**Product**
A small six-axis industrial robot arm that is bolted to a bench.

**Who needs it and why**
- A regional authority buys training robots for its technical colleges by open tender.
- Students learn programming and maintenance on them. College technicians do the repairs.

**Volume and cost**
- 200 a year, under a five-year framework.
- Works cost at most €8,000 an arm without its control cabinet, with tooling spread over the framework.

**Performance**
- Payload 3 kg, with its centre up to 50 mm ahead of the tool face and 50 mm off its axis.
- Reach from shoulder axis to tool face: at least 480 mm.
- Base turn and forearm roll at least ±150°; wrist bend at least ±100°.
- At least 200°/s at the first three axes and 300°/s at the wrist axes.
- Repeatability ±0.1 mm.

**Limits**
- Mass at most 20 kg, so that two people can move it between benches.
- Base within 300 × 140 mm, cables unplugged.
- Dry, heated rooms; IP20.
- A 200 N sideways shove at the tool face does no damage.
- A control fault must not let the base turn on and tear its cables.

**Must fit**
- Benches with four M8 threads on 106 × 100 mm.
- Tools to ISO 9409-1-31.5-4-M5.
- Existing cabinets: 220 V, 650 W of motors in all, two cables with size 28 round plugs (37 and 19 contacts).
- Air at 6 bar in a 4 mm tube, brought to the forearm.

**Ownership**
- No moving cable may catch on people or bench fixtures.
- Cables and drive parts can be changed without cutting or soldering a wire.
- Position is kept through 12 weeks without power. Whatever keeps it can be renewed with the arm bolted down.

# The design

**What 3 kg asks of each joint**

I set the links at 208 mm from shoulder to elbow and 266 mm from elbow to wrist, with the tool face 71 mm beyond. Stretched out, that is 545 mm.

The payload's centre then lies 595 mm from the shoulder: 3 × 9.81 × 0.595 = 17.5 N m. I estimate the moving links at 3.2, 1.9, 2.6 and 1.4 kg, centred at 120, 230, 380 and 495 mm. They add 24.5 N m, so J2 must hold about 42 N m. By the same sum J3 holds about 20. With the wrist bent, J4 and J5 hold about 4.1, and J6 holds 1.5.

The 200 N shove gives 200 × 0.545 = 109 N m about J1.

**Gears without play, motors beside them**

Planetary gears are cheaper. But 3 arcminutes of play at 545 mm is 0.48 mm, far outside ±0.1 mm. All six joints therefore get strain wave units, whose own crossed roller bearings carry the next link.

A motor in line with its gear would be simplest, but it blocks the centre, where the cables should pass. J1 to J4 therefore have hollow units, with the motor alongside on a 3 mm pitch belt. J5 has a belt too, to keep the wrist narrow. Nothing passes through J6, so its motor sits on the axis.

J2 shows the sizing. A 200 W motor gives 0.637 N m at 3000 rpm. Through 101 × 48/36, at 73% efficiency, that is 62.6 N m. The size 20 unit is rated at 52, so 52 counts against the 42 needed. J3, with 100 W and size 17, gives 29 against 20. J4 gives 7.8, and J5 and J6 give 5.4 each, from 50 W motors. J1 gives 56 rated and 137 peak, which covers the shove about its axis. The motors add up to 650 W.

**A long, narrow base**

The J1 motor stands 117 mm from the turning axis. Beside the turret it would reach 147 mm to one side, more than the whole width allowed. Behind the turret it stands over the wiring room, and the base stays 116 mm wide.

The belt runs under the deck. A tray below it keeps wiring away, and the drum under J1 holds a slack turn of cable.

**A turret with its motor through it**

The J2 motor is 102 mm long. It crosses the 34 mm thick turret through a window, 79 mm below the shoulder. That keeps the column 90 mm wide, but leaves legs of only 8.7 and 18.5 mm, the second cut to 11 mm beside a bay for the leads. Their roots have 15 and 20 mm fillets. I expect about 60 MPa there at J1's peak torque, still to be tested.

**The upper arm's knee**

The elbow has no room for two motors, so J3's sits on the upper arm, on the face beside which the forearm swings. On the straight line between the joints, its cover would stand about 32 mm from the forearm's axis at full fold, where the neck is 33 mm in radius. A knee moves the motor 15° off that line and the distance grows to about 52 mm.

The belt lies in a pocket with a 6 mm web. Left open, this section would twist easily, so a 2 mm steel lid on fourteen M4 screws closes it into a box. I estimate 1.6 mm of bending at the tool face under 200 N, to be tested.

**Back to the middle, then a fork**

The upper arm hangs beside the turret. The elbow housing brings the forearm back into the turret's centre plane. A short neck joins J4 to the forearm frame, which with a side plate forks round the wrist. The J5 gear carries one side and a 6805 ball bearing floats in the other cheek, so the two do not fight. The side plate comes off, and the wrist is built on it at the bench.

**Leads that twist instead of looping**

An outside cable pack would be easy to change but would snag. I run the leads through the hollow joints, loose in acetal tubes, and grip them on both sides of each joint that they cross. The bundle shrinks from 12.8 mm at J1 to 8.7 mm at J4, where the tube's bore is 11 mm. J3 is the tightest of these: about 117° each way over some 205 mm, or 114° in 200 mm. The robot wires are tested to 180° in 200 mm. At J5 two leads make a loose turn under the cover and enter the wrist through a hollow trunnion.

The air tube runs in the same bundle and ends at a fitting on the forearm.

Between the shoulder and the arm cover the leads lie in a sunken channel. It is 31 mm wide, so left open it would let a finger or a fixture catch them. A 2 mm aluminium lid on four M3 screws closes it, with the round recess where they leave the shoulder.

**A pin that gives way first**

A lug on the turret meets a steel pin 1° beyond J1's ±170°. Peak torque pushes it with 137 / 0.069 = 2.0 kN. The lever from the contact to the deck, where the 12 mm shank enters its bore, is 30 mm, so the stress is up to 350 MPa, just over the 340 MPa yield of normalised C45. The shank gives way fully only at 98 N m, against 60 here, so the base still stops, but the pin can take a slight set. It must be made thicker. In a full-speed overrun the pin bends and is replaced. That is cheaper than a base or a gear.

**What 200 a year pays for**

The base alone would need a 6.8 kg aluminium billet (244 × 116 × 89 mm). Die casting tools would not pay back on 1,000 arms. The six main structural pieces are therefore sand cast in A356, with draft and 2 mm of stock on machined faces.

Five cover shapes are moulded in ABS, 2.2 mm thick with 1° of draft. One mould serves both sides of the forearm. The other plastic covers, the cable saddle and the connector comb are printed in PA12, which needs no tool. Sheet parts are laser cut. Motor plates, the forearm side plate and the wrist housing are milled from 6061, and the tool flange is turned from stainless steel.

Motors, gears, belts, pulleys, bearings and connectors are bought.

**Building and repairing it**

The arm goes together from the base outward: J1 gear, turret, J2 drive, upper arm with its J3 drive, elbow, forearm, wrist. Finished leads are then threaded from the motors toward the base; only J2's go in earlier, with their motor. Their power plugs are 7.5 mm across and pass every tube. To change a lead, it is unplugged in the base and drawn back. At J4 the 4 mm air tube is drawn out first, as it and a plug need 11.5 mm and the bore is 11.

Motors slide in slots to tension their belts. The backup cell comes out on a hatch in the base's side wall, after two screws, while the cabinet powers the encoders.

**Check against the brief**

Payload: met for holding, on rated torque at every joint; J2 is closest, at 42 of 52 N m. Work cycles at full speed are to be tested. Reach: met, 545 mm. Ranges: met, with ±170° at J1 and J4 and ±120° at J5. Within 56° of either end of J1's range the arm could hit the base motor, so the controller holds J2 to 108° forward there.

Speed: met by the gearing, at 225°/s or more for J1 to J3 and 350°/s at the wrist; the fastest motor turns at about 5,900 of its 6,000 rpm. Repeatability: to be tested.

Mass: met as drawn, at an estimated 17.5 of 20 kg. The larger gears needed for the shove add about 1.2 kg, and their castings more, so the total has to be worked out anew. Base: met, 264 × 121 mm over sockets and hatch screws. IP20: to be tested.

Shove: missed. J1's peak torque is enough, but with the arm upright a shove can put 109 N m on J2 and 67 on J3, above their peaks of 107 and 56. Both gears must go up a size before release, unless the maker's limit for a rare overload covers the shove and the held load together. Larger gears cost mass, and turret, arm and elbow have to be laid out anew to make room for them. These joints, the structure and the bearings are to be tested, with the turret's thin leg the place to watch. Runaway: by calculation the stop holds peak torque, though its pin may yield slightly until it is thickened; the overrun is to be tested. The other axes have only the controller's limits.

Bench, tool, cabinet and air connections: met, with M8 bolts on 106 × 100 mm, four M5 threads on a 31.5 mm circle, size 28 sockets with 37 and 19 contacts, 650 W at 220 V, and a 4 mm air tube whose inlet is rated at 10 bar. Moving cables: met, as they all run inside the arm, under its covers and the shoulder lid. The fixed J1 motor and its leads are exposed. Repair without soldering: met.

Position memory: met if the six encoders together draw 0.3 mA, as I assume; 2.4 Ah then lasts 8,000 hours, nearly 48 weeks.

Cost: not costed; prices, with tooling and the larger gears, still have to be summed against the €8,000. Sand castings, the shared forearm mould, printed parts and bought drives serve it.

The model still has the size 20 gear at J2, the size 17 at J3 and the 12 mm stop pin.

design.py (build123d, millimetres) builds the pieces and their assembly, and ends with product, the parts list, where each made piece names the folder of its shop programs. Its other words: bodies: what moves as one, the first standing still; joins: how the copies of a body hold; joints: a tree, each at 0 in the pose drawn; couples: gears, screws, belts and cables; cables: drawn only; order: each copy with the way it comes from, and how far; show: about six seconds of the product at work; stands: false if it is held, hung or bolted down; mounted: what a wall, door or bench holds; yearly: how many are made in a year; spec: the ratings, loads, sizes and flows of such a product; drives: what moves each axis; tools: tool points with their payload. Part 1 of 5:

FILE: design.py
"""Compact six-axis arm, 3 kg rated."""

import math
from collections import namedtuple
from functools import cache
from itertools import accumulate

from build123d import *


# ---------------------------------------------------------------- axes and pose
SHOULDER_HEIGHT = 234  # mounting face to J2
ARM_LENGTH = 208  # J2 to J3
ELBOW_OFFSET = 15  # J3 to the J4 line
FOREARM_LENGTH = 266  # J3 to J5, along J4
TAIL_ANGLE = -56  # the way that the connectors point
ARM_ANGLE, FOREARM_ANGLE, WRIST_ANGLE = 144.5, 25.8, -20

# ---------------------------------------------------------------- shop sizes
DRAFT, STOCK = 1, 2  # degrees on castings and mouldings; machining stock
WALL, COVER_FOOT, NOTCH = 2.2, 4, 6.6  # covers: wall, what stays under a screw's head, and the room round it
BLEND, SHUT_DRAFT = WALL / 2, 4  # covers: radius of inside corners, and the lean of a window's edges, where the mould's halves shut
GATE_RELIEF = 0.6  # depth of the pocket in a cover's seat that takes the stub of its gate
HEAD_SINK = 3.5  # counterbore for an M3 cap screw
LEAD_IN, PRESS = 0.5, 0.014  # chamfer on seats; interference of a ball bearing on its ground m5 seat
PITCH = {2.5: 0.45, 3: 0.5, 4: 0.7, 5: 0.8, 6: 1, 8: 1.25}
CLEAR = {3: 3.4, 4: 4.5, 5: 5.5, 6: 6.6, 8: 9}
RUN = 0.3  # gap between the turning parts of a bought unit


def polar(r, angle, about=(0, 0)):
    return about[0] + r * math.cos(math.radians(angle)), about[1] + r * math.sin(math.radians(angle))


def ring(d, count, start=0, about=(0, 0)):
    return [polar(d / 2, start + 360 * k / count, about) for k in range(count)]


def grid(xs, ys):
    return [(x, y) for x in xs for y in ys]


def both(v, about=0):
    return about - v, about + v


# ---------------------------------------------------------------- bought units
Hat = namedtuple("Hat", "size flange_d flange_t ring_d ring_top out_d out_top pilot_d bore shaft_d shaft_out m ring_pcd ring_n out_pcd out_n")
R1 = Hat(25, 114, 8, 112, 23, 90, 38, 67, 29, 38, 21, 4, 102, 12, 77, 16)
R2 = Hat(20, 95, 5, 90, 23, 72, 39, 54, 21, 30, 21, 3, 84, 12, 62, 16)
R3 = Hat(17, 80, 5, 80, 18, 62, 31, 45, 19, 25, 16.5, 3, 74, 12, 54, 12)
R4 = Hat(14, 72, 5, 72, 20, 54, 29, 36, 14, 20, 16.5, 3, 64, 8, 44, 8)
RING_START, OUT_START = {R1: 15, R2: 15, R3: 3}, {R1: 11.25, R3: 15, R4: 22.5}  # angle of the first bolt
PILOT_H, OUT_COVER, OUT_SEAT, TUBE_FLANGE = 3, 5, 2, 2
R5_FLANGE_D, R5_BODY_D, R5_OUT_D, R5_PCD, R5_OUT_PCD = 64, 48, 40, 56, 30  # flat size 14 cup unit with an input shaft on its own bearings
R5_LENGTH, R5_BACK_D, R5_SHAFT_D, R5_HEADS = 28.5, 46, 8, 5
R6_D, R6_LENGTH, R6_RING_TOP, R6_OUT_D, R6_PCD, R6_OUT_PCD = 55, 24, 22.5, 40, 49, 30  # flat size 14 cup unit
CUP_D = 35.6  # gear of size 14
Servo = namedtuple("Servo", "frame length pilot_d pilot_h pcd shaft_d shaft_l key")
M1 = Servo(60, 85, 50, 3, 70, 14, 25, 5)  # 200 W; the upright axis needs no brake
M2 = M1._replace(length=102)  # 200 W with brake
M3 = Servo(40, 100, 30, 2.5, 46, 8, 18, 3)  # 100 W with brake
M4 = Servo(40, 80, 30, 2.5, 46, 8, 12.5, 0)  # 50 W with brake
M5, M6 = M4._replace(shaft_l=25), M4._replace(shaft_l=16)
MOTOR_FLANGE, MOTOR_CAP, FLAT = 6.5, {60: 17, 40: 23}, 0.5
SEAM, END_SHIELD, R6_SEAM = 0.4, 3.5, 5.5  # seams of the 60 frame servo's rear shield, and between the J6 unit's spline and its bearing
Key = namedtuple("Key", "length in_shaft in_hub")
KEYS, INPUT_KEYS = {3: Key(10, 1.8, 1.4), 4: Key(10, 2.5, 1.8), 5: Key(12, 3, 2.3)}, {R2: 4, R3: 3}  # DIN 6885 A by width; the servos have their makers' keys, and the hollow shafts take small ones
BELT_PITCH = 3  # HTD 3M
Belt = namedtuple("Belt", "teeth driven driver width")
B1, B2, B3, B4, B5 = Belt(123, 54, 36, 9), Belt(95, 48, 36, 9), Belt(110, 42, 26, 6), Belt(54, 30, 24, 6), Belt(88, 24, 24, 6)
PULLEY_FLANGE, PULLEY_FLOAT, LAND = 1, 0.7, 0.38  # a belt floats so far to each side between the flanges
# The moving leads are fine-stranded ETFE robot wires, tested to 180 degrees each way in 200 mm, that lie loose in open-weave sleeves.
# A power lead has six 0.2 mm2 wires of 0.9; an encoder lead has a data pair of 1.8 in a spiral screen, and three 0.08 mm2 wires of 0.65.
POWER_D, ENCODER_D, AIR_D, EARTH_D = 3, 2.8, 4, 1.6
LOOM_D = {1: 12.8, 2: 11, 3: 10, 4: 8.7, 5: 7, 6: POWER_D + ENCODER_D + 0.2}  # the bundle in J1 to J4, the four leads in the forearm, and the two in the wrist
JOINER_D, JOINER_PLUG_D, JOINER_PLUG, JOINER_SOCKET, JOINER_NOSE = 9, 7.5, 12, 20, 7  # slim in-line connectors, whose plugs pass every tube
WAIST_D, WAIST_AT, WAIST_L = 7.6, 10.5, 4.4  # the groove by which a socket snaps into a holder
CLIP_FOOT, CLIP_BAND, CLIP_REACH, BUSH_HOLE = 2, 1, 12.5, 18.5  # P-clips and rubber bushes that hold it


def pitch_radius(teeth):
    return teeth * BELT_PITCH / (2 * math.pi)


def pulley_length(width, flanged):
    return width + (2 * (PULLEY_FLOAT + PULLEY_FLANGE) if flanged else 2.4)


def centres(belt):
    """Distance between the pulleys at which the belt is taut."""
    r1, r2, c = pitch_radius(belt.driven), pitch_radius(belt.driver), 100
    for _ in range(8):
        a = math.asin((r1 - r2) / c)
        c = (belt.teeth * BELT_PITCH - r1 * (math.pi + 2 * a) - r2 * (math.pi - 2 * a)) / (2 * math.cos(a))
    return c


# ---------------------------------------------------------------- base (x toward the connectors, z up)
BASE_FRONT, BASE_REAR, BASE_HALF, ROOM_SIDE = -61, 182.5, 58, 52
FOOT_T, DECK, DECK_T, FENCE_FROM, FENCE_LOW, FENCE_TOP = 15.5, 70, 9, 146, 79, 89
DRUM_R, NICHE_FROM, NICHE_TO, NICHE_Y = 58, 44, 71, 38
FOOT_BOLTS, FOOT_SEAT, FOOT_WASHER, FOOT_BOLT_L = grid(both(53), both(50)), FOOT_T - 1.5, 2, 30
SOLE_DEPTH, SOLE_T = 4, 1.5  # recess and sheet of the underside cover
SOLE_SCREWS = grid((-37, 56), both(37)) + grid((170,), both(47.5))
PANEL_X, PANEL_T, PANEL_HALF, PANEL_LOW, PANEL_TOP = 183, 3, 51, 7.5, 62
PANEL_SCREWS = grid(both(46.5), (12, 57.5))
SOCKETS, SOCKET_FLANGE, SOCKET_PITCH = grid(both(27.5), (33.5,)), 36, 29
SOCKET_SCREWS = [p for y, z in SOCKETS for p in grid(both(SOCKET_PITCH / 2, y), both(SOCKET_PITCH / 2, z))]
AIR_INLET, AIR_INLET_D = (0, 49.5), 13
M1_X, PLATE_T = centres(B1), 6
M1_PLATE, M1_PLATE_HALF = (87, 148), 45
M1_PLATE_SCREWS, PLATE_WASHER = grid(both(19, 113), both(38)), 1
LEAD_HOLE, LEAD_HOLE_D, BASE_EARTH = (161, -11), 16, (161, 24)
BLOCK_X, BLOCK_W, BLOCK_HALF, BLOCK_LOW, BLOCK_TOP, BLOCK_STEP = 69, 10, 24, 17, 22, 15
BLOCK_GAP, BLOCK_FOOT, BLOCK_FOOT_TO = 23, 5, 15.5  # the block stands round the J1 stop, and a low foot joins its two jaws
BLOCK_SCREWS, JACK_Z, JACK_YS = grid((BLOCK_X + 11.5,), both(11)), 9.5, both(18)
PIN_D, PIN_IN, PIN_FIT, PIN_COLLAR, PIN_BOSS_D = 12, 22, 0.03, 14, 24  # the J1 stop's pin, pressed into a boss under the deck
POST_D, BUFFER_D, POST_FROM, POST_TOP = 9, 12, 25, 33.5  # its neck carries the buffer
B1_Z, SPACER_D, SPACER_L = 54, 7, 17  # the J1 belt runs well below the deck's raw underside
TRAY_Z, TRAY_T, TRAY_BEND, TRAY_END, TRAY_RIM, TRAY_GAP = 43, 2, 2, 145, 16, 3  # the tray walls the J1 belt off from all wiring
TRAY_SCREWS, BASE_CLIP_AT = grid((0, 113), both(38.5)), (56.5, -CLIP_REACH)
BOARD_AT, BOARD_L, BOARD_W, BOARD_T, STANDOFF = (102, 0), 72, 56, 1.6, 6  # it hangs face down under the tray
BOARD_SCREWS = grid(both(BOARD_L / 2 - 4), both(BOARD_W / 2 - 4))
COMB_X, COMB_Z, COMB_PITCH, COMB_T, COMB_TAB = 127, 14, 11, 4, 4  # it hangs from the tray's rear screws and holds the six power sockets
COMB_YS = {axis: (k - 2.5) * COMB_PITCH for k, axis in enumerate((1, 2, 3, 4, 6, 5))}  # in the order in which the leads lie in the loom
HATCH_AT, HATCH_L, HATCH_H, HATCH_T, HATCH_WINDOW = (116, 26), 80, 36, 3, (62, 28)  # (x, z) in the far wall; the backup cell comes out on it
HATCH_SCREWS = grid(both(HATCH_L / 2 - 4.5), (0,))
CELL_D, CELL_L, CELL_REACH, CELL_CLIP_AT = 14.5, 50.5, 13, (-4, 8)  # on the hatch
STANDOFFS = [(BOARD_AT[0] + x, BOARD_AT[1] + y) for x, y in BOARD_SCREWS]
ENCODER_PLUGS, TRUNK_PLUG, CELL_PLUG = grid(range(-20, 21, 8), (7,)), (-2.5, -16), (4, 21.5)  # on the board; the last faces the hatch

# ---------------------------------------------------------------- turret (origin on J2, y up, z toward the upper arm)
HEAD_R, TURRET_HALF, TURRET_LEFT, TURRET_RIGHT = 47.5, 17, -33.5, 56
TURRET_SOLE = DECK + R1.out_top - OUT_SEAT - SHOULDER_HEIGHT
TURRET_FLOOR, FOOT_R, FOOT_BEVEL, J1_MARK_R = TURRET_SOLE + 9, 47.5, 0.5, 50.5
WINDOW_LEFT, WINDOW_RIGHT, WINDOW_TOP, BAY_RIGHT, BAY_LOW = -24.8, 37.5, -47, 45, -58  # the J2 leads pass in the bay
LEG_ROOTS = (15, 20)  # fillets at the feet of the window's legs, in the motor's flutes
J1_PLACES = ring(R1.out_pcd, R1.out_n, OUT_START[R1])
J1_BOLTS = [p for k, p in enumerate(J1_PLACES) if k not in (0, 13, 15)]  # the right leg stands on two places, and the loom leaves over one
LOOM_ANGLE, LOOM_SLOT = OUT_START[R1] - 3 * 360 / R1.out_n, 20
STOP_FROM, STOP_TO, STOP_W, STOP_DROP, STOP_RISE, STOP_ARM_W = 60, 82, 9.5, 9, 38, 24  # lug that meets the buffer 1 degree past each J1 limit, under a stout bracket
M2_X, M2_FACE, B2_Z = 6, -TURRET_HALF - SPACER_L, -50
M2_AT = (M2_X, -math.sqrt(centres(B2) ** 2 - M2_X ** 2))
M2_PLATE_SCREWS = grid((-28.5,), (-60, -96)) + grid((50,), (-72, -96))
M2_PLATE, M2_SLOT_W = (-32, 53.5), 4.3  # the plate's edges are flush with its spacers and screw heads; slots of the ISO 273 fine series
TURRET_CLIP_AT = (48.5, -84)  # on the motor plate
TURRET_SCREWS = [(-29.5, -43), (-29.5, -108), (50.5, -47), (50.5, -108)]
CAP_LEFT, CAP_LOW, CAP_STEP, CAP_FACE, CAP_HEADS, CAP_EDGE = TURRET_LEFT - 0.5, -114, 51, 74.5, 41, 5.5
CAP_LIP, CAP_LIP_STEP, CAP_LIP_ENDS = -105.5, 1.5, (-25, 34)
BELT_COVER_R, BELT_COVER_FACE, BELT_COVER_LOW, BELT_COVER_RIGHT, BLISTER_FACE = 41, -63, -129, TURRET_RIGHT + 0.8, -86
CARRIER_D, CARRIER_T, CARRIER_SCREWS = 70, 4, ring(62, 4, 45)
SLEEVE_TOP, SLEEVE_D, SLEEVE_END, SLEEVE_SCREW_Z, BEARING2_Z = 7, 42, -61, 1.5, -30
STEADY_BORE, STEADY_D, STEADY_W = 20, 27, 4  # bearing 6704 in the sleeve's end carries the tip of the J2 cable tube
MARK_W, MARK_SLOT, MARK_H, MARK_DEPTH = 9, 2.5, 6, 2  # forked zero marks

# ---------------------------------------------------------------- upper arm (origin on J2, x toward J3, z outward)
ARM_IN = TURRET_HALF + R2.out_top - OUT_SEAT
ARM_WEB, ARM_SEAT, ARM_FACE = ARM_IN + 6, ARM_IN + 22, ARM_IN + 39
HUB_R, END_R, ROOT_HALF, LEG_HALF, ROOT_ANGLE, LEG_ANGLE = 42.5, 41.5, 32, 35, 22.5, 14
COVER_FROM, CHANNEL_HALF = 55.5, 15.5  # the first along the root
HUB_RECESS_D, HUB_RECESS_Z, HUB_HEADS, CHANNEL_HEADS = 45, ARM_SEAT - 5, ARM_FACE - 5, ARM_SEAT - 3.5
HUB_MARK, HUB_MARK_TOP = 248, ARM_FACE - 8
SPLIT_T, SPLIT_SCREWS, SPLIT_NOTCH_D, SPLIT_NOTCH_ANGLE = 2, ring(36, 4, 60), 2.5, 13
HUB_LID_T, HUB_LID_EDGE, HUB_LID_SCREWS = 2, 4, grid((47.5,), both(22)) + [polar(34.5, a) for a in both(123.75)]  # along the root; the screws stand clear of the J2 output screws
J3_AT = (ARM_LENGTH, 0)
ARM_SCREWS = [polar(37.6, -12, J3_AT), (166.5, -21.5), (71.5, -2.5), (180, 39), (109.5, 56.5), (49.5, 51)]
B3_ANGLE, B3_Z, M3_FACE, M3_HEADS = 165, ARM_IN + 12.3, ARM_IN + 1.5, ARM_WEB - 1
M3_AT = polar(centres(B3), B3_ANGLE, J3_AT)
POCKET_R3, POCKET_R_MOTOR = 23.2, 17  # the ends of the belt pocket
POD_BACK, POD_FRONT, POD_HALF, POD_END = -28, 42, 29, -49  # about the J3 motor, toward J3
POD_SCREWS, POD_HOLE, POD_HOLE_D = grid((POD_BACK + 5.5, POD_FRONT - 5.5), both(POD_HALF - 5.5)), (31.5, 0), 16  # the motor's plugs pass this hole
ARM_COVER_GATE, POD_GATE = ((ARM_LENGTH + END_R - 0.5, 0), 0), (((POD_BACK + POD_FRONT) / 2, POD_HALF), 90)  # on the rims of the two covers, and the way that each looks
GUARD_T, GUARD_FROM, GUARD_INSET = 2, -134.5, 3  # about J3, along the leg
Grommet = namedtuple("Grommet", "hole bore flange_d flange_t")
LOOM_GROMMET, POD_GROMMET, POD_GROMMET_AT = Grommet(30, 24, 37, 2.2), Grommet(20, 15, 25, 2), (30, 0)  # in the guard, where the loom and the J3 motor's leads drop through
STRIP_L, STRIP_LEG, STRIP_T = 28, 3, 1  # edging where the loom climbs onto the guard
GUARD_SCREWS = grid((-125, -98, -73, -48, -22), both(27)) + [polar(31, a) for a in both(90) + both(35)]
SADDLE_AT, SADDLE_HALF, ARM_EARTH, ARM_EARTH_ANGLE = 63, 11.5, (92, 25), 225  # along the root

# ---------------------------------------------------------------- elbow, neck and forearm (origin on J4 above J3, x forward, y up, z outward)
J3_IN_ELBOW = (0, -ELBOW_OFFSET)
ELBOW_HALF, ELBOW_TOP, ELBOW_LOW, ELBOW_FRONT, ELBOW_REAR, ELBOW_EDGE, ELBOW_WALL = 35, 38, -67, 46.5, -55, 9, 5.5
SEAM_TOP, SEAM_LOW, DISC_R, DISC_FACE = -6, -29, 37.5, ELBOW_HALF + 0.25
COLLAR_R, COLLAR_FACE, R4_X = 40.5, 63.5, 47.5
J3_FACE, J3_HEADS, J3_WALL, LID_SEAT, WINDOW_D = ARM_IN - R3.out_top, 18, 21.5, -33.5, 61
J3_MARK, J3_MARK_END = (35, 7.7), 45  # the arm's mark meets it when the forearm stands square to the arm
LID_SCREWS = ring(68, 4, 45, J3_IN_ELBOW)
TOP_BOSSES, TOP_BOSS_Y = (1, 23), 41.5
REAR_TOP_SCREWS, REAR_LOW_SCREWS = grid(both(29.5), (ELBOW_TOP - 5.5,)), grid(both(29.5), (ELBOW_LOW + 5.5,))  # z, y
M4_Z, M4_FACE, BRACKET_T, BRACKET_SEAT = -6.7, 28.5, 4, 41.5
B4_X = M4_FACE + M4.shaft_l - pulley_length(B4.width, True) / 2  # the motor's pulley is set flush with the shaft's end
BELT_WAY_W, BELT_WAY_DEPTH, PULLEY_ROOM_D, PULLEY_ROOM_TO = 31, 1.5, 28, 43  # reliefs in the bracket and the front wall, on each side of the J4 belt
SHIELD_X, SHIELD_T, SHIELD_WALL, SHIELD_SCREWS = 26.5, 2, BRACKET_SEAT + 0.5, grid(both(10), (24,))  # (z, y); it keeps the loom's slack loop off that belt
M4_Y = -math.sqrt(centres(B4) ** 2 - M4_Z ** 2)
LEG_IN, LEG_OUT, LEG_Y = 15.2, 21.2, -46  # legs of the J4 motor bracket
BRACKET_SCREWS = grid(both((LEG_IN + LEG_OUT) / 2, M4_Z), (LEG_Y,))  # z, y
NECK_R, NECK_BORE, NECK_FROM, NECK_FLANGE, NECK_TO = 33, 54, R4_X + R4.out_top - OUT_SEAT, 122, 127
NECK_FLOOR, NECK_HALF, NECK_SPIGOT, NECK_SPIGOT_H = NECK_FROM + 8, 39, 59, 2.5
NECK_SCREWS, NECK_DOWEL = grid(both(31), both(24)), (34.5, 0)  # z, y
FORE_R, FORE_SEAT, FORE_FACE, FORK_HALF = 39, 43, 67.5, 28.5  # widths
REAR_WALL_TO, BOX_TO, BOX_IN = NECK_TO + 12, 208, 33
J5_AT = (FOREARM_LENGTH, 0)
FORE_REAR_SCREWS, FORE_FRONT_SCREWS = grid((131.5,), both(25.5)), grid((231,), both(35.3)) + [(FOREARM_LENGTH + 35.3, 0)]
FORE_COVER_GATE = (NECK_TO, 0), 180  # on the rim of the end that faces the elbow
SIDE_SCREWS, SIDE_HEADS, SIDE_DOWELS = grid((146.5, 201.5), both(31.5)), FORE_SEAT - 5.5, [(190, 32), (190, -32)]
DOWEL_SLOT_W, DOWEL_SLOT_TRAVEL = 4.01, 1  # the second dowel only clocks the side plate, and lies in a slot that points at the first
R5_SEAT, B5_Z, M5_FACE, M5_X = 33.5, 59.2, 38, FOREARM_LENGTH - centres(B5)
CHEEK_FLOOR, BEARING5_D, TRUNNION_D, TRUNNION_SCREWS, J5_PIN = -35.3, 37, 52, ring(45, 4, 45), (30, 0)  # a 3 mm pin through the cheek finds J5's zero
JOINER_X, JOINER_CLIP_X, JOINER_REACH, JOINERS = 207, 212, 9, {"power": 24, "encoder": 2}  # in-line connectors of J6 on the cheek, with their y
GUIDE_D, GUIDE_MOUTH = 16, 14.8  # the J4 cable tube runs on through the neck and the rear wall, and ends in a bell
GRIP_AT, GRIP_HOLE, GRIP_T, GRIP_SCREWS = (145.3, 0), 12, 3, grid((134.5,), both(11.5))  # plate of the forearm's bush, under the far cover
HOOD_Y, HOOD_FROM, HOOD_TO, HOOD_TOP, HOOD_HALF = 40, 137, 185, 66.5, 18
HOOD_SCREWS, AIR_HOLE = grid((142.5, 179.5), both(13.5)), (147.5, 0)  # x, z
FITTING_ANGLE, FITTING_UP = 21, 18  # up the hood's front face
FITTING_AT = polar(FITTING_UP, 90 + FITTING_ANGLE, (HOOD_TO, HOOD_Y))
LUG_TOP, LUG_HALF, PIP_AT, PIP_TOP = 45.5, 6, 192, 42
LINER_SCREWS = grid((198,), both(14))

# ---------------------------------------------------------------- wrist (origin on J5, x along J6)
WRIST_HALF, WRIST_REAR, WRIST_NOSE, WRIST_FACE, WRIST_EDGE = 27.5, -24, 31, 39, 9
M6_FACE, ROOM_HALF, J5_FACE, CAP_END, CAP_END_HALF = 31, 21, 26, -52.7, 21
OUTLET_H, OUTLET_W, LEAD_WAY_HALF, LEAD_WAY_TO = 4.3, 6, 8, -15  # where the J6 motor's leads leave it, and their groove
GROOVE_DEPTH, GROOVE_W = 0.8, 1.3  # for a 1 mm O-ring: squeezed by a fifth, filled to three quarters
WRIST_CAP_SCREWS, R6_START = grid(both(22), both(22)), -15
J5_BOLTS, J6_BOLTS = ring(R5_OUT_PCD, 6), [polar(R6_OUT_PCD / 2, a + d) for a in (90, 180, 270) for d in both(15)]
TOOL_D, TOOL_T, TOOL_RECESS, TOOL_PCD = 40, 8, 20, 31.5  # ISO 9409-1-31.5-4-M5
TOOL_X = WRIST_FACE + R6_LENGTH

# ---------------------------------------------------------------- frames
FLIP, ALONG_X = Rot(180, 0, 0), Rot(0, 90, 0)
TABLE = Pos(0, 0, FOOT_BOLT_L - FOOT_WASHER - FOOT_SEAT)  # the mounting face; the foot bolts go into the table below it
BASE = TABLE * Rot(0, 0, TAIL_ANGLE)
SHOULDER = TABLE * Pos(0, 0, SHOULDER_HEIGHT) * Rot(90, 0, 0)
ARM = SHOULDER * Rot(0, 0, ARM_ANGLE)
ELBOW = ARM * Pos(*J3_AT) * Rot(0, 0, FOREARM_ANGLE - ARM_ANGLE) * Pos(0, ELBOW_OFFSET)
WRIST = ELBOW * Pos(*J5_AT) * Rot(0, 0, WRIST_ANGLE)
ROOT = Rot(0, 0, ROOT_ANGLE)
LEG = Pos(*J3_AT) * Rot(0, 0, -LEG_ANGLE)
POD = Pos(*M3_AT) * Rot(0, 0, B3_ANGLE - 180)


# ================================================================ modelling helpers
def face(way, at):
    """The plane at that coordinate which looks that way. Points on it are (x, y) for Z, (z, y) for X and (x, z) for Y; the base's end and the like use their own."""
    axis, sign = "XYZ".index(way[1]), 1 if way[0] == "+" else -1
    return lambda u, v: Plane(origin=((at, v, u), (u, at, v), (u, v, at))[axis], z_dir=[sign * (k == axis) for k in range(3)])


def end_face(x):
    """A plane that looks along +x, with points as (y, z)."""
    return lambda y, z: face("+X", x)(z, y)


def moved(place, points):
    return [tuple((place * Pos(*p)).position)[:2] for p in points]


# kind: "tap" (blind), "tap through", "drill" (through), "sink" (flat floor), "ream" (blind), "ream through", "bore" (through), "seat" (bored, with a floor)
Holes = namedtuple("Holes", "note kind d depth on points")


def tap_drill(d):
    return round(d - PITCH[d], 2)


def drilled_depth(h):
    return h.depth + (2 * PITCH[h.d] if h.kind == "tap" else 1 if h.kind == "ream" else 0)


def turned(*profile):
    """A solid of revolution about z, through (r, z) corners."""
    with BuildPart() as part:
        with BuildSketch(Plane.XZ):
            Polygon(*profile, align=None)
        revolve(axis=Axis.Z)
    return part.part


@cache
def hole_shape(kind, d, depth):
    r, edge = d / 2, LEAD_IN * (kind in ("bore", "seat"))
    corners = [(0, 0.01), (r + edge, 0.01), *[(r + edge, 0), (r, -edge)] * bool(edge), (r, -depth)]
    if kind in ("tap", "ream"):
        core, floor = (tap_drill(d) if kind == "tap" else d - 0.2) / 2, drilled_depth(Holes("", kind, d, depth, None, None))
        return turned(*corners, (core, -depth), (core, -floor), (0, -floor - core * math.tan(math.radians(20))))
    return turned(*corners, (0, -depth))


def holes(*patterns):
    """Cuts these hole patterns out of the part that is being built."""
    for h in patterns:
        with Locations(*[h.on(*p).location for p in h.points]):
            add(hole_shape(h.kind, h.d, h.depth), mode=Mode.SUBTRACT)


def round_off(sketch, *corners):
    """Fillets the corners of the sketch in hand that lie nearest to each (x, y, radius)."""
    for x, y, r in corners:
        fillet(sketch.vertices().sort_by_distance((x, y, 0))[0], r)


def outline(*corners):
    """A polygon through (x, y) or (x, y, radius) corners."""
    with BuildSketch() as shape:
        Polygon(*[c[:2] for c in corners], align=None)
        round_off(shape, *[c for c in corners if len(c) > 2 and c[2]])
    return shape.sketch


def oblong(x0, x1, y0, y1, r=0):
    return outline((x0, y0, r), (x1, y0, r), (x1, y1, r), (x0, y1, r))


def disc(d, at=(0, 0)):
    with BuildSketch() as shape:
        with Locations(at):
            Circle(d / 2)
    return shape.sketch


def slots(points, d, travel, angle=0):
    with BuildSketch() as shape:
        with Locations(*points):
            SlotCenterToCenter(travel, d, rotation=angle)
    return shape.sketch


def inset(sketch, by):
    with BuildSketch() as shape:
        add(sketch)
        offset(amount=-by)
    return shape.sketch


def drawn(sketch, start, end, draft=0, edge=0):
    """The sketch extruded along z from start to end, narrowing by the draft, with the far edge rounded."""
    with BuildPart() as part:
        extrude(sketch, amount=abs(end - start), dir=(0, 0, 1), taper=draft)
        if edge:
            fillet(part.faces().sort_by(Axis.Z)[-1].edges(), edge)
    return (part.part if end > start else part.part.mirror(Plane.XY)).moved(Pos(0, 0, start))


def parted(sketch, half, edge=0, draft=DRAFT):
    """The sketch drawn to both sides of a parting at z = 0."""
    return drawn(sketch, 0, half, draft, edge) + drawn(sketch, 0, -half, draft, edge)


def along_x(sketch, start, end, **how):
    """A sketch in (z, y), extruded along x."""
    return drawn(sketch.mirror(Plane.YZ), start, end, **how).moved(ALONG_X)


def along_y(sketch, start, end, **how):
    """A sketch in (x, z), extruded along y."""
    return drawn(sketch, -start, -end, **how).moved(Rot(90, 0, 0))


def box(x0=-400, x1=400, y0=-400, y1=400, z0=-400, z1=400):
    return Solid.make_box(x1 - x0, y1 - y0, z1 - z0, Plane(origin=(x0, y0, z0)))


def notch(at, angle, d):
    """A round-ended notch that runs outward from a screw."""
    return slots([polar(10, angle, at)], d, 20, angle)


def outward(sketch, at):
    near = sketch.faces()[0].outer_wire().closest_points(Vector(*at))[0]
    return math.degrees(math.atan2(near.Y - at[1], near.X - at[0]))


def blend_seams(builder, radius):
    """Rounds the seams of the last feature, but for those in the part's end faces at the lowest and highest z."""
    span = builder.part.bounding_box()
    seams = [e for e in builder.edges(Select.NEW) if span.min.Z + 0.1 < e.center().Z < span.max.Z - 0.1]
    fillet(seams, radius)


def notched(outer, room, screws, rim, heads, far, blend=0):
    """Outside and room of a cover that opens at z = rim, with a boss, a notch down to the head and a hole for each (place, notch angle) of its M3 screws."""
    below, spread = rim - math.copysign(2, far - rim), 2 * abs(far - heads) * math.tan(math.radians(DRAFT / 2))
    screws = list(screws)
    with BuildPart() as hollow:
        add(room)
        add([drawn(notch(at, angle, NOTCH + 3.4 + spread), far, below, DRAFT / 2) for at, angle in screws], mode=Mode.SUBTRACT)
        if blend:
            blend_seams(hollow, blend)
        add([drawn(disc(CLEAR[3] + 0.4, at), below, heads, 0.5) for at, _ in screws])
    with BuildPart() as outside:
        add(outer)
        add([drawn(notch(at, angle, NOTCH + spread), far, heads, DRAFT / 2) for at, angle in screws], mode=Mode.SUBTRACT)
    return outside.part, hollow.part


def shell(outside, room):
    with BuildPart() as cover:
        add(outside)
        add(room, mode=Mode.SUBTRACT)
    return cover.part


def gate_relief(at, way):
    """Under a gate at that point of a cover's rim, whose edge looks that way."""
    return slots([polar(-2, way, at)], 7, 8, way + 90)


def pan(sketch, rim, top, edge):
    """Outside and room of a plain cover."""
    way = math.copysign(1, top - rim)
    return drawn(sketch, rim, top, DRAFT, edge), drawn(inset(sketch, WALL), rim - way, top - way * WALL, DRAFT, edge - WALL)


# ================================================================ base
def base_room():
    with BuildSketch() as room:
        Circle(48.5)
        add(oblong(0, 80, -32, 32))
        add(outline((77, -ROOM_SIDE), (155, -ROOM_SIDE), (166, -41), (176.5, -41), (176.5, 41), (166, 41), (155, ROOM_SIDE), (77, ROOM_SIDE)))
        round_off(room, *[(x, s * y, r) for s in (-1, 1) for x, y, r in ((36, 32, 12), (77, 32, 5), (77, ROOM_SIDE, 7), (155, ROOM_SIDE, 10), (166, 41, 5), (176.5, 41, 6))])
    return room.sketch


def sole_outline():
    with BuildSketch() as sole:
        Circle(52.5)
        add(oblong(-43, 80, -43, 43))
        add(oblong(74, 178.5, -54.5, 54.5))
        round_off(sole, *[(x, s * y, 6) for s in (-1, 1) for x, y in ((-43, 30), (-43, 43), (-30, 43), (30, 43), (178.5, 54.5))], *[(74, s * y, 5.5) for s in (-1, 1) for y in (43, 54.5)])
    return sole.sketch


def deck_outline():
    return outline((-80, -70), (FENCE_FROM, -70), (FENCE_FROM, -48), (172, -48, 6.5), (172, 48, 6.5), (FENCE_FROM, 48), (FENCE_FROM, 70), (-80, 70))


def panel_window():  # in (z, y)
    return oblong(15, 58, -44.5, 44.5, 6.5)


def hatch_window():  # in (x, z)
    return oblong(*both(HATCH_WINDOW[0] / 2, HATCH_AT[0]), *both(HATCH_WINDOW[1] / 2, HATCH_AT[1]), 3.5)


def hatch_pad():  # in (x, z)
    return oblong(*both(HATCH_L / 2 + 2, HATCH_AT[0]), -STOCK, HATCH_AT[1] + HATCH_H / 2 + 2)


@cache
def base_outside():
    top = DECK + STOCK
    plan = outline((BASE_FRONT, -BASE_HALF, 5), (BASE_REAR, -BASE_HALF, 8), (BASE_REAR, BASE_HALF, 8), (BASE_FRONT, BASE_HALF, 5))
    with BuildPart() as base:
        add(drawn(plan, -STOCK, FENCE_TOP, DRAFT))
        add(drawn(oblong(170, PANEL_X + 2.5, -PANEL_HALF, PANEL_HALF, 1.5), -STOCK, PANEL_TOP + 1, DRAFT))  # pad for the connector plate
        pad = hatch_pad().bounding_box()
        add(drawn(oblong(pad.min.X, pad.max.X, ROOM_SIDE, BASE_HALF + STOCK + 0.5, 1.5), pad.min.Y, pad.max.Y, DRAFT))  # and for the hatch
        add(drawn(oblong(-90, FENCE_FROM - 1.5, -70, 70), FENCE_TOP + 1, top, DRAFT), mode=Mode.SUBTRACT)  # deck
        add(drawn(oblong(120, 175.5, -51, 51, 7), FENCE_TOP + 1, top, 2, 3), mode=Mode.SUBTRACT)  # inside of the fence
        add(along_y(outline((140, FENCE_LOW - 2), (176, FENCE_TOP), (176, 100), (140, 100)), -70, 70), mode=Mode.SUBTRACT)  # its sloping sides
        add(drawn(oblong(-90, 0, -80, 80) - disc(2 * DRUM_R), top + 1, FOOT_T, DRAFT, 2), mode=Mode.SUBTRACT)  # foot, ahead of the drum
        niche = outline((20, BASE_HALF), (NICHE_FROM, BASE_HALF, 9), (NICHE_FROM, NICHE_Y, 8), (NICHE_TO, NICHE_Y, 8), (NICHE_TO, 75), (20, 75))
        niche = drawn(niche, top + 1, FOOT_T, DRAFT, 2)
        add([niche, niche.mirror(Plane.XZ)], mode=Mode.SUBTRACT)  # room for the rear bolts
    return base.part


def stop_boss():
    """It hangs from the deck, inside the J1 belt."""
    under, r = DECK - DECK_T, PIN_BOSS_D / 2
    with BuildPart() as boss:
        with BuildSketch(Plane.XZ):
            add(outline((0, DECK - PIN_IN), (r, DECK - PIN_IN, 2), (r + 0.7, under, 2), (r + 4, under), (r + 4, under + 1), (0, under + 1)))
        revolve(axis=Axis.Z)
    return boss.part.moved(Pos(BLOCK_X, 0))


@cache
def base_core():
    with BuildPart() as core:
        add([drawn(base_room(), -STOCK, DECK - DECK_T, 1.5, 3), drawn(base_room(), -STOCK, -25, 5)])
        add(drawn(disc(R1.pilot_d - 4), DECK - DECK_T - 1, DECK + 15, 2))
        add(drawn(slots([(M1_X - 1, 0)], 46, 4), DECK - DECK_T - 1, DECK + 15, 2))  # the motor's pulley passes
        add(stop_boss(), mode=Mode.SUBTRACT)
    return core.part


J1_RING = ring(R1.ring_pcd, R1.ring_n, RING_START[R1])
BASE_HOLES = [
    Holes("J1 pilot", "bore", R1.pilot_d, DECK_T + 0.5, face("+Z", DECK), [(0, 0)]),
    Holes("J1 ring screws", "tap", R1.m, 11, face("+Z", DECK), J1_RING),
    Holes("motor plate screws", "tap through", 5, DECK_T + 0.5, face("+Z", DECK), M1_PLATE_SCREWS),
    Holes("tension block screws", "tap through", 4, DECK_T + 0.5, face("+Z", DECK), BLOCK_SCREWS),
    Holes("stop pin", "ream through", PIN_D, PIN_IN + 0.5, face("+Z", DECK), [(BLOCK_X, 0)]),
    Holes("tray screws", "tap through", 4, DECK_T + 0.5, face("+Z", DECK), TRAY_SCREWS),
    Holes("seats of the tray's spacers", "sink", SPACER_D + 2, 2, face("-Z", TRAY_Z + TRAY_T + SPACER_L - 2), TRAY_SCREWS),
    Holes("motor leads", "drill", LEAD_HOLE_D, DECK_T + 0.5, face("+Z", DECK), [LEAD_HOLE]),
    Holes("earth screw", "tap through", 4, DECK_T + 0.5, face("+Z", DECK), [BASE_EARTH]),
    Holes("bolt seats", "sink", 14, 2.5, face("+Z", FOOT_SEAT + 2.5), FOOT_BOLTS),
    Holes("foot bolts", "drill", CLEAR[8], FOOT_T, face("-Z", 0), FOOT_BOLTS),
    Holes("cover screws", "tap", 3, 6, face("-Z", SOLE_DEPTH), SOLE_SCREWS),
    Holes("connector plate screws", "tap", 4, 7, end_face(PANEL_X), PANEL_SCREWS),
    Holes("hatch screws", "tap through", 3, BASE_HALF - ROOM_SIDE + 2.5, face("+Y", BASE_HALF), moved(Pos(*HATCH_AT), HATCH_SCREWS)),
]


def make_base():
    with BuildPart() as base:
        add(base_outside())
        add([base_core(), box(z1=0), box(x0=PANEL_X), box(y0=BASE_HALF)], mode=Mode.SUBTRACT)
        extrude(Plane.XY.offset(DECK) * deck_outline(), amount=30, mode=Mode.SUBTRACT)
        extrude(sole_outline(), amount=SOLE_DEPTH, mode=Mode.SUBTRACT)
        add([along_x(panel_window(), 170, 190), along_y(hatch_window(), ROOM_SIDE - 2, BASE_HALF)], mode=Mode.SUBTRACT)
        holes(*BASE_HOLES)
    return base.part


def underside_blank():
    with BuildSketch() as blank:
        add(inset(sole_outline(), 0.5))
        with Locations(*SOLE_SCREWS):
            Circle(CLEAR[3] / 2, mode=Mode.SUBTRACT)
    return blank.sketch


def make_underside_cover():
    with BuildPart() as cover:
        extrude(underside_blank(), amount=SOLE_T)
    return cover.part


HATCH_HOLES = [Holes("cell clip screw", "tap through", 3, HATCH_T, face("+Z", HATCH_T), [CELL_CLIP_AT])]


def hatch_blank():
    with BuildSketch() as blank:
        RectangleRounded(HATCH_L, HATCH_H, 4)
        with Locations(*HATCH_SCREWS):
            Circle(CLEAR[3] / 2, mode=Mode.SUBTRACT)
    return blank.sketch


def make_cell_hatch():
    with BuildPart() as hatch:
        extrude(hatch_blank(), amount=HATCH_T)
        holes(*HATCH_HOLES)
    return hatch.part


COMB_LOW, COMB_BAR, COMB_LEG, FINGER_T, BARB = SOLE_DEPTH + 0.8, 3.2, (33.5, 37.5), 1.2, 0.45


def comb_fork():  # in (z, y), about a socket
    """Two sprung fingers whose barbs close over the socket's waist, and a rest under it."""
    r, root = WAIST_D / 2 + 0.05, COMB_LOW + COMB_BAR - COMB_Z
    finger = outline((root, r), (1.8, r), (1.8, r - BARB), (2.4, r - BARB), (4.5, r + 0.6), (4.5, r + FINGER_T), (root, r + FINGER_T))
    with BuildSketch() as fork:
        add([finger, finger.mirror(Plane.XZ), oblong(root, -WAIST_D / 2, -1.5, 1.5)])
        add(oblong(root - 1, root, *both(r + FINGER_T)))
        Circle(r, mode=Mode.SUBTRACT)
    return fork.sketch


def make_connector_comb():
    (inner, outer), front = COMB_LEG, COMB_X + COMB_T / 2
    with BuildPart() as comb:
        add(along_x(oblong(COMB_LOW, TRAY_Z, -outer, outer) - oblong(COMB_LOW + COMB_BAR, 60, -inner, inner, 0.5), front - 2 * COMB_T, front))
        add([along_x(comb_fork().moved(Pos(COMB_Z, y)), front - COMB_T, front) for y in COMB_YS.values()])
        for x, y in TRAY_SCREWS[2:]:
            add(drawn(oblong(x - 5, front, *both(5, y), 1.5), TRAY_Z - COMB_TAB, TRAY_Z))
        plain_holes(TRAY_SCREWS[2:], CLEAR[4], TRAY_Z - COMB_TAB, TRAY_Z)
    return comb.part


STANDOFF_HOLE, TRAY_FOLD, TRAY_HALF = 4.2, TRAY_T + TRAY_BEND, ROOM_SIDE - TRAY_GAP
TRAY_HOLES = [Holes("clinch standoffs", "drill", STANDOFF_HOLE, TRAY_T, face("+Z", TRAY_T), STANDOFFS)]


def tray_floor():
    with BuildSketch() as floor:
        add(inset(base_room(), TRAY_GAP))
        add(oblong(TRAY_END - TRAY_FOLD, 200, -60, 60), mode=Mode.SUBTRACT)
        Circle((R1.bore + 1) / 2, mode=Mode.SUBTRACT)  # the J1 cable tube passes
        with Locations(*TRAY_SCREWS, BASE_CLIP_AT):
            Circle(CLEAR[4] / 2, mode=Mode.SUBTRACT)
    return floor.sketch


def tray_flange():  # in (z, y): it rises behind the motor's pulley
    return outline((TRAY_FOLD, -TRAY_HALF), (TRAY_RIM, -TRAY_HALF, 3), (TRAY_RIM, TRAY_HALF, 3), (TRAY_FOLD, TRAY_HALF))


def make_board_tray():
    centre = (TRAY_END - TRAY_FOLD, TRAY_FOLD)
    with BuildPart() as tray:
        extrude(tray_floor(), amount=TRAY_T)
        add(along_y((disc(2 * TRAY_FOLD, centre) - disc(2 * TRAY_BEND, centre)) & oblong(centre[0], TRAY_END, 0, TRAY_FOLD), *both(TRAY_HALF)))
        add(along_x(tray_flange(), TRAY_END - TRAY_T, TRAY_END))
        holes(*TRAY_HOLES)
    return tray.part


PANEL_HOLES = [Holes("socket screws", "tap through", 3, PANEL_T, face("+Z", PANEL_T), SOCKET_SCREWS)]


def panel_blank():
    with BuildSketch() as blank:
        add(oblong(-PANEL_HALF, PANEL_HALF, PANEL_LOW, PANEL_TOP, 4))
        with Locations(*SOCKETS):
            Circle(13, mode=Mode.SUBTRACT)
        add(disc(AIR_INLET_D, AIR_INLET), mode=Mode.SUBTRACT)
        with Locations(*PANEL_SCREWS):
            Circle(CLEAR[4] / 2, mode=Mode.SUBTRACT)
    return blank.sketch


def make_connector_plate():
    with BuildPart() as plate:
        extrude(panel_blank(), amount=PANEL_T)
        holes(*PANEL_HOLES)
    return plate.part


def motor_plate_holes(at):
    return [Holes("motor pilot", "bore", M1.pilot_d, PLATE_T, face("+Z", PLATE_T), [at]), Holes("motor screws", "tap through", 5, PLATE_T, face("+Z", PLATE_T), ring(M1.pcd, 4, 45, at))]


def j1_plate_outline():
    return oblong(*M1_PLATE, -M1_PLATE_HALF, M1_PLATE_HALF, 6)


def j1_plate_slots():
    return slots(M1_PLATE_SCREWS, CLEAR[5], 3)


def make_j1_motor_plate():
    with BuildPart() as plate:
        extrude(j1_plate_outline() - j1_plate_slots(), amount=PLATE_T)
        holes(*motor_plate_holes((M1_X, 0)))
    return plate.part


BLOCK_HOLES = [
    Holes("screws", "drill", CLEAR[4], BLOCK_FOOT, face("+Z", BLOCK_FOOT), moved(Pos(-BLOCK_X, 0), BLOCK_SCREWS)),
    Holes("jack screws", "tap through", 4, BLOCK_W, face("-X", -BLOCK_W / 2), grid((JACK_Z,), JACK_YS)),
]


def block_outline():
    """Its gap leaves the stop's pin room to bend."""
    return oblong(-BLOCK_W / 2, BLOCK_FOOT_TO, *both(BLOCK_HALF)) - slots([(-13, 0)], BLOCK_GAP, 20)


def make_tension_block():
    with BuildPart() as block:
        extrude(block_outline(), amount=BLOCK_TOP)
        add([box(x0=BLOCK_W / 2, z0=BLOCK_FOOT), box(y0=BLOCK_STEP, z0=BLOCK_LOW), box(y1=-BLOCK_STEP, z0=BLOCK_LOW)], mode=Mode.SUBTRACT)
        holes(*BLOCK_HOLES)
    return block.part


PIN_PROFILE = [(0, POST_TOP), (POST_D / 2 - 0.5, POST_TOP), (POST_D / 2, POST_TOP - 0.5), (POST_D / 2, POST_FROM), (PIN_D / 2, POST_FROM), (PIN_D / 2, 4), (PIN_COLLAR / 2, 1.5), (PIN_COLLAR / 2, 0),
               ((PIN_D + PIN_FIT) / 2, 0), ((PIN_D + PIN_FIT) / 2, 1.5 - PIN_IN), (PIN_D / 2 - 0.4, -PIN_IN), (0, -PIN_IN)]


def pin_mark_slot():
    """In the top of the pin: a key drops through it and the turret's fork at J1's zero."""
    return slots([(0, 0)], MARK_SLOT, POST_D + 2)


def make_stop_pin():
    """Left soft: it bears J1's peak torque, and in a crash it bends above its collar, takes up the blow and is renewed."""
    with BuildPart() as pin:
        add(turned(*PIN_PROFILE))
        add(drawn(pin_mark_slot(), POST_TOP - MARK_DEPTH, POST_TOP), mode=Mode.SUBTRACT)
    return pin.part


def make_encoder_board():
    with BuildPart() as board:
        Box(BOARD_L, BOARD_W, BOARD_T, align=(Align.CENTER, Align.CENTER, Align.MIN))
        with Locations(*BOARD_SCREWS):
            Hole(1.6)
    return board.part


TUBE_LENGTHS, TUBE_EASE, NIP = {R1: 68, R2: HUB_RECESS_Z - SLEEVE_END + 2.5, R3: 52, R4: 52}, 0.5, 0.04  # from the flange's face
GUIDE_L = REAR_WALL_TO - R4_X - R4.out_top
TUBE_HOLES = {R2: [Holes("cable plate screws", "drill", CLEAR[3], TUBE_FLANGE, face("+Z", 0), SPLIT_SCREWS)]}


def tube_sizes(unit):
    """Flange, outside and bore of the tube that lines a reducer's shaft. J2's flange is screwed to the arm, and its tip slides into the steady bearing."""
    if unit == R2:
        return HUB_RECESS_D - 0.6, STEADY_BORE - 0.05, unit.bore - 3
    return unit.shaft_d + 5.9, unit.bore - 1, unit.bore - 3


def tube_profile(unit):
    """From the flange's face to the tip, and back through the bore, which is eased at both ends for the leads that turn in it. The link nips the small flanges in the reducers' recesses."""
    (flange, outside, bore), length, top = [d / 2 for d in tube_sizes(unit)], TUBE_LENGTHS[unit], NIP * (unit != R2)
    eased = [(bore + TUBE_EASE, 0), (bore + TUBE_EASE / 3, TUBE_EASE), (bore, 3 * TUBE_EASE)]
    shank = [(flange, top), (flange, -TUBE_FLANGE), (outside, -TUBE_FLANGE), (outside, 1 - length), (outside - 0.25, -length), *[(r, z - length) for r, z in eased]]
    if unit != R4:
        return shank + [(r, top - z) for r, z in eased[::-1]]
    guide, bell = GUIDE_D / 2 - 0.1, GUIDE_MOUTH / 2 - bore
    return shank + [(bore + bell * t ** 2, GUIDE_L - 5 * (1 - t)) for t in (0, 0.4, 0.7, 1)] + [(guide - 0.25, GUIDE_L), (guide, GUIDE_L - 1), (guide, top)]

def make_cable_tube(unit):
    with BuildPart() as liner:
        add(turned(*tube_profile(unit)))
        holes(*TUBE_HOLES.get(unit, ()))
    return liner.part


# ================================================================ turret
def column_outline(head_r, low, left=TURRET_LEFT, right=TURRET_RIGHT):
    with BuildSketch() as column:
        Circle(head_r)
        add(outline((left, low, 4), (right, low, 4), (right, -36), polar(head_r - 1, 8), (left, 0)))
        round_off(column, (right, -36, 70), (left, -math.sqrt(head_r ** 2 - left ** 2), 8))
    return column.sketch


def stop_outline():
    low = TURRET_SOLE - STOP_DROP
    return outline((50, TURRET_SOLE - STOCK), (STOP_FROM, TURRET_SOLE - STOCK, 2), (STOP_FROM, low, 2), (STOP_TO - 0.5, low, 2), (STOP_TO - 0.5, TURRET_SOLE + 3), (50, TURRET_SOLE + 3))


def stop_bracket():
    """It passes over the stop's pin."""
    return outline((50, TURRET_SOLE + 0.5), (STOP_TO, TURRET_SOLE + 0.5, 2), (STOP_TO, TURRET_FLOOR, 8), (50, TURRET_SOLE + STOP_RISE))


def turret_foot(low, high):
    """The bevel on its rim is cast, as the column keeps a chamfer mill away."""
    start = TURRET_FLOOR - FOOT_BEVEL
    with BuildPart() as foot:
        with BuildSketch():
            add(outline((0, low), (FOOT_R, low), (FOOT_R, start), (FOOT_R - (high - start), high), (0, high)))
        revolve(axis=Axis.Y)
    return foot.part


@cache
def turret_casting():
    half, sole = TURRET_HALF + STOCK, TURRET_SOLE - STOCK
    with BuildPart() as turret:
        add(parted(column_outline(HEAD_R, TURRET_SOLE + 3), half))
        add(parted(oblong(WINDOW_RIGHT - 10, TURRET_RIGHT - 0.1, sole, TURRET_FLOOR + 4, 3), half - 0.1))  # heel of the right leg
        add([parted(stop_outline(), STOP_W / 2), parted(stop_bracket(), STOP_ARM_W / 2)])
        add(drawn(oblong(40, HEAD_R + MARK_H, -MARK_W / 2, MARK_W / 2, 1.5), 0, 10, DRAFT))  # J2 zero mark
        foot = turret_foot(sole - 1, TURRET_FLOOR + 3) + along_y(oblong(-J1_MARK_R, -40, -5, 5, 2), TURRET_SOLE + 1, TURRET_FLOOR + 3)  # with the J1 zero mark
        add(foot & parted(oblong(-70, 70, sole, TURRET_FLOOR + 2.4), FOOT_R + 1))
        left, right, low, top = WINDOW_LEFT + 2.2, WINDOW_RIGHT - 2.2, TURRET_FLOOR + 2.7, WINDOW_TOP - 2.2
        for opening in outline((left, low, LEG_ROOTS[0] - 2), (right, low, LEG_ROOTS[1] - 2), (right, top, 7.5), (left, top, 7.5)), disc(R2.pilot_d - 4):
            add([drawn(inset(opening, -0.5), way * half, 0, 1.5) for way in (1, -1)], mode=Mode.SUBTRACT)
    return turret.part


def turret_window():
    """Cut all round, as the J2 motor passes close to its walls."""
    return outline((WINDOW_LEFT, TURRET_FLOOR, LEG_ROOTS[0]), (WINDOW_RIGHT, TURRET_FLOOR, LEG_ROOTS[1]), (WINDOW_RIGHT, BAY_LOW - 12, 20), (BAY_RIGHT, BAY_LOW, 6.5), (BAY_RIGHT, WINDOW_TOP, 6.5), (WINDOW_LEFT, WINDOW_TOP, 8.5))


def turret_sole():  # in (x, z): all of it but the stop
    return oblong(-80, STOP_FROM - 2.5, -80, 80)


def loom_slot():  # in (x, z)
    return slots([polar(30, LOOM_ANGLE)], LOOM_SLOT, 60, LOOM_ANGLE)


def foot_mark_slot():  # in (z, y)
    return slots([(0, TURRET_SOLE + 5)], MARK_SLOT, 14, 90)


def turret_mark_slot():
    return slots([(HEAD_R + 7, 0)], MARK_SLOT, 7)


J2_RING = ring(R2.ring_pcd, R2.ring_n, RING_START[R2])
TURRET_HOLES = [
    Holes("J2 pilot", "bore", R2.pilot_d, 2 * TURRET_HALF, face("+Z", TURRET_HALF), [(0, 0)]),
    Holes("J2 ring screws", "tap", R2.m, 8, face("+Z", TURRET_HALF), J2_RING),
    Holes("motor cap screws", "tap", 3, 6.8, face("+Z", TURRET_HALF), TURRET_SCREWS),
    Holes("belt cover screws", "tap", 3, 6.8, face("-Z", -TURRET_HALF), TURRET_SCREWS),
    Holes("motor plate screws", "tap", 4, 9, face("-Z", -TURRET_HALF), M2_PLATE_SCREWS),
    Holes("carrier screws", "tap", 4, 9, face("-Z", -TURRET_HALF), CARRIER_SCREWS),
    Holes("J1 output seat", "seat", R1.out_d, OUT_SEAT, face("-Y", TURRET_SOLE), [(0, 0)]),
    Holes("way for the leads", "sink", 32, 11, face("-Y", TURRET_SOLE), [(0, 0)]),
    Holes("J1 output screws", "drill", CLEAR[R1.m], 9.2, face("-Y", TURRET_SOLE), J1_BOLTS),
]


def make_turret():
    with BuildPart() as turret:
        add(turret_casting())
        add([box(y0=TURRET_FLOOR, z0=TURRET_HALF), box(y0=TURRET_FLOOR, z1=-TURRET_HALF), along_y(turret_sole(), TURRET_SOLE, TURRET_SOLE - 5)], mode=Mode.SUBTRACT)
        add([along_y(loom_slot(), TURRET_SOLE, TURRET_FLOOR + 2), along_x(foot_mark_slot(), -J1_MARK_R - 1, MARK_DEPTH - J1_MARK_R)], mode=Mode.SUBTRACT)
        add(drawn(turret_window(), -HEAD_R, HEAD_R), mode=Mode.SUBTRACT)
        add(box(x1=TURRET_LEFT - 0.1, y0=TURRET_FLOOR, y1=TURRET_FLOOR + 10), mode=Mode.SUBTRACT)  # seat of the outer bolts
        add(drawn(turret_mark_slot(), -1, 11), mode=Mode.SUBTRACT)
        holes(*TURRET_HOLES)
    return turret.part


CAP_NOTCHES, CAP_HUB_R = list(zip(TURRET_SCREWS, (180, 225, 20, -45))), HUB_R + 2


def cap_plan():
    return outline((CAP_LEFT, CAP_LOW, 5), (TURRET_RIGHT, CAP_LOW, 5), (TURRET_RIGHT, -45, 5), (41, -30), (CAP_LEFT, -36, 4))


def crown_plan(by, top=False):
    """The part of the cap that stands over the motor's end, at its foot or its top."""
    x, y = (45, -57) if top else (TURRET_RIGHT, -65)
    return inset(outline((CAP_LEFT, CAP_LOW, 10), (x, CAP_LOW, 10), (x, y, 10), (24.5, -41, 10), (-7.5, -41, 10), (CAP_LEFT, -58.5, 10)), by + (1.2 if top else 0.8))


def turret_cap_outside():
    with BuildPart() as body:
        loft([Plane.XY.offset(CAP_STEP) * crown_plan(0), Plane.XY.offset(CAP_FACE) * crown_plan(0, True)], ruled=True)
        fillet(body.faces().sort_by(Axis.Z)[-1].edges(), CAP_EDGE)
        add(drawn(oblong(CAP_LEFT - 5, TURRET_RIGHT + 5, CAP_LOW - 5, CAP_LIP), CAP_FACE + 1, CAP_FACE - CAP_LIP_STEP, DRAFT), mode=Mode.SUBTRACT)  # step down to the lip
        add(drawn(oblong(*CAP_LIP_ENDS, CAP_LOW + 0.7, CAP_LIP + 3, 3), CAP_STEP - 1, CAP_FACE - CAP_LIP_STEP, DRAFT))
        add(drawn(cap_plan(), TURRET_HALF, CAP_STEP, DRAFT))
        add(drawn(disc(2 * CAP_HUB_R), 90, 0, DRAFT), mode=Mode.SUBTRACT)  # round the hub
    return body.part


def turret_cap_room():
    """Its corners are rounded, and its ceiling slopes down under the lip."""
    shoulder, ceiling, under_lip = CAP_STEP - WALL, CAP_FACE - WALL, CAP_FACE - CAP_LIP_STEP - WALL
    slope = outline((under_lip, CAP_LOW), (under_lip, CAP_LIP + WALL, 6), (ceiling, CAP_LIP + WALL + 3 * CAP_LIP_STEP, 6), (ceiling, 0), (90, 0), (90, CAP_LOW))  # in (z, y)
    with BuildSketch() as plan:
        add(inset(cap_plan(), WALL))
        Circle(CAP_HUB_R + 1, mode=Mode.SUBTRACT)
        add([notch(at, angle, NOTCH + 3.2) for at, angle in CAP_NOTCHES], mode=Mode.SUBTRACT)
        offset(amount=-2)
        offset(amount=2)
    with BuildPart() as room:
        loft([Plane.XY.offset(shoulder - 2) * crown_plan(WALL - 0.1), Plane.XY.offset(shoulder) * crown_plan(WALL), Plane.XY.offset(ceiling) * crown_plan(WALL, True)], ruled=True)
        add(along_x(slope, CAP_LEFT, TURRET_RIGHT), mode=Mode.SUBTRACT)
        fillet(room.edges().filter_by_position(Axis.Z, under_lip - 0.1, CAP_FACE).sort_by(Axis.Y)[0], 3)  # it runs all round the ceiling
        for cut in drawn(disc(2 * (CAP_HUB_R + WALL) + 0.2), 90, 0, DRAFT), [drawn(notch(at, angle, 12), CAP_FACE + 1, TURRET_HALF, DRAFT) for at, angle in CAP_NOTCHES]:
            add(cut, mode=Mode.SUBTRACT)  # round the hub, then the bosses
            blend_seams(room, 1.5)
        add(drawn(plan.sketch, TURRET_HALF - 1, shoulder, DRAFT, BLEND))
    return room.part


def turret_cap_form():
    return notched(turret_cap_outside(), turret_cap_room(), CAP_NOTCHES, TURRET_HALF, CAP_HEADS, CAP_FACE + 1)


def turret_cap_window():
    """Round the J2 reducer."""
    return drawn(disc(R2.flange_d + 2.2), TURRET_HALF - 1, TURRET_HALF + R2.ring_top + 4, SHUT_DRAFT)


def make_turret_motor_cap():
    with BuildPart() as cap:
        add(shell(*turret_cap_form()))
        add(turret_cap_window(), mode=Mode.SUBTRACT)
    return cap.part


def belt_cover_form():
    rim = column_outline(BELT_COVER_R, BELT_COVER_LOW, TURRET_LEFT - 1.7, BELT_COVER_RIGHT)
    blister = outline((-22, -35, 16), (52, -72, 12), (52, -30, 20), (30, 24.5, 20), (-22, 24.5, 24))
    forms = []
    for plain, hump, root in zip(pan(rim, -TURRET_HALF, BELT_COVER_FACE, 7), pan(blister, -50, BLISTER_FACE, 10), (BLEND, BLEND + WALL)):  # outside, then room
        with BuildPart() as form:
            add(plain)
            add(hump)
            blend_seams(form, root)
        forms.append(form.part)
    return notched(*forms, zip(TURRET_SCREWS, (180, 180, 0, 0)), -TURRET_HALF, -TURRET_HALF - COVER_FOOT, BLISTER_FACE - 1, BLEND)


def belt_cover_windows():
    """Round the turret's foot with its bolts, and round the heel."""
    low = BELT_COVER_LOW - 6
    foot = along_y(disc(2 * FOOT_R + 2), low, CAP_LOW + 2) & drawn(oblong(-60, 60, low, CAP_LOW + 1), 1 - TURRET_HALF, BELT_COVER_FACE, SHUT_DRAFT)
    return [foot, drawn(oblong(0, BELT_COVER_RIGHT + 3, low + 1, TURRET_FLOOR + 0.7), 1 - TURRET_HALF, -TURRET_HALF - STOCK - 0.5, SHUT_DRAFT)]


def make_turret_belt_cover():
    with BuildPart() as cover:
        add(shell(*belt_cover_form()))
        add(belt_cover_windows(), mode=Mode.SUBTRACT)
    return cover.part


J2_PLATE_HOLES = [Holes("loom clip screw", "tap through", 4, PLATE_T, face("+Z", PLATE_T), [TURRET_CLIP_AT])]


def j2_plate_outline():
    left, right = M2_PLATE
    with BuildSketch() as plate:
        add(outline((left, -109.5, 3), (right, -109.5, 3), (right, -65, 3), (36, -65, 3.5), (36, -48, 3), (left, -48, 3)))
        add([notch(p, a, 13.5) for p, a in zip(TURRET_SCREWS, (180, 180, 0, 0))], mode=Mode.SUBTRACT)  # the cover's bosses, with room to tension
        round_off(plate, *[(x, -101, 1) for x in M2_PLATE])  # clear of the blends at the lower bosses
    return plate.sketch


def j2_plate_slots():
    return slots(M2_PLATE_SCREWS, M2_SLOT_W, 2.5, 90)


def make_j2_motor_plate():
    with BuildPart() as plate:
        extrude(j2_plate_outline() - j2_plate_slots(), amount=PLATE_T)
        holes(*motor_plate_holes(M2_AT), *J2_PLATE_HOLES)
    return plate.part


SLEEVE_SOCKET, SLEEVE_KEY = TURRET_HALF - R2.shaft_out, INPUT_KEYS[R2]
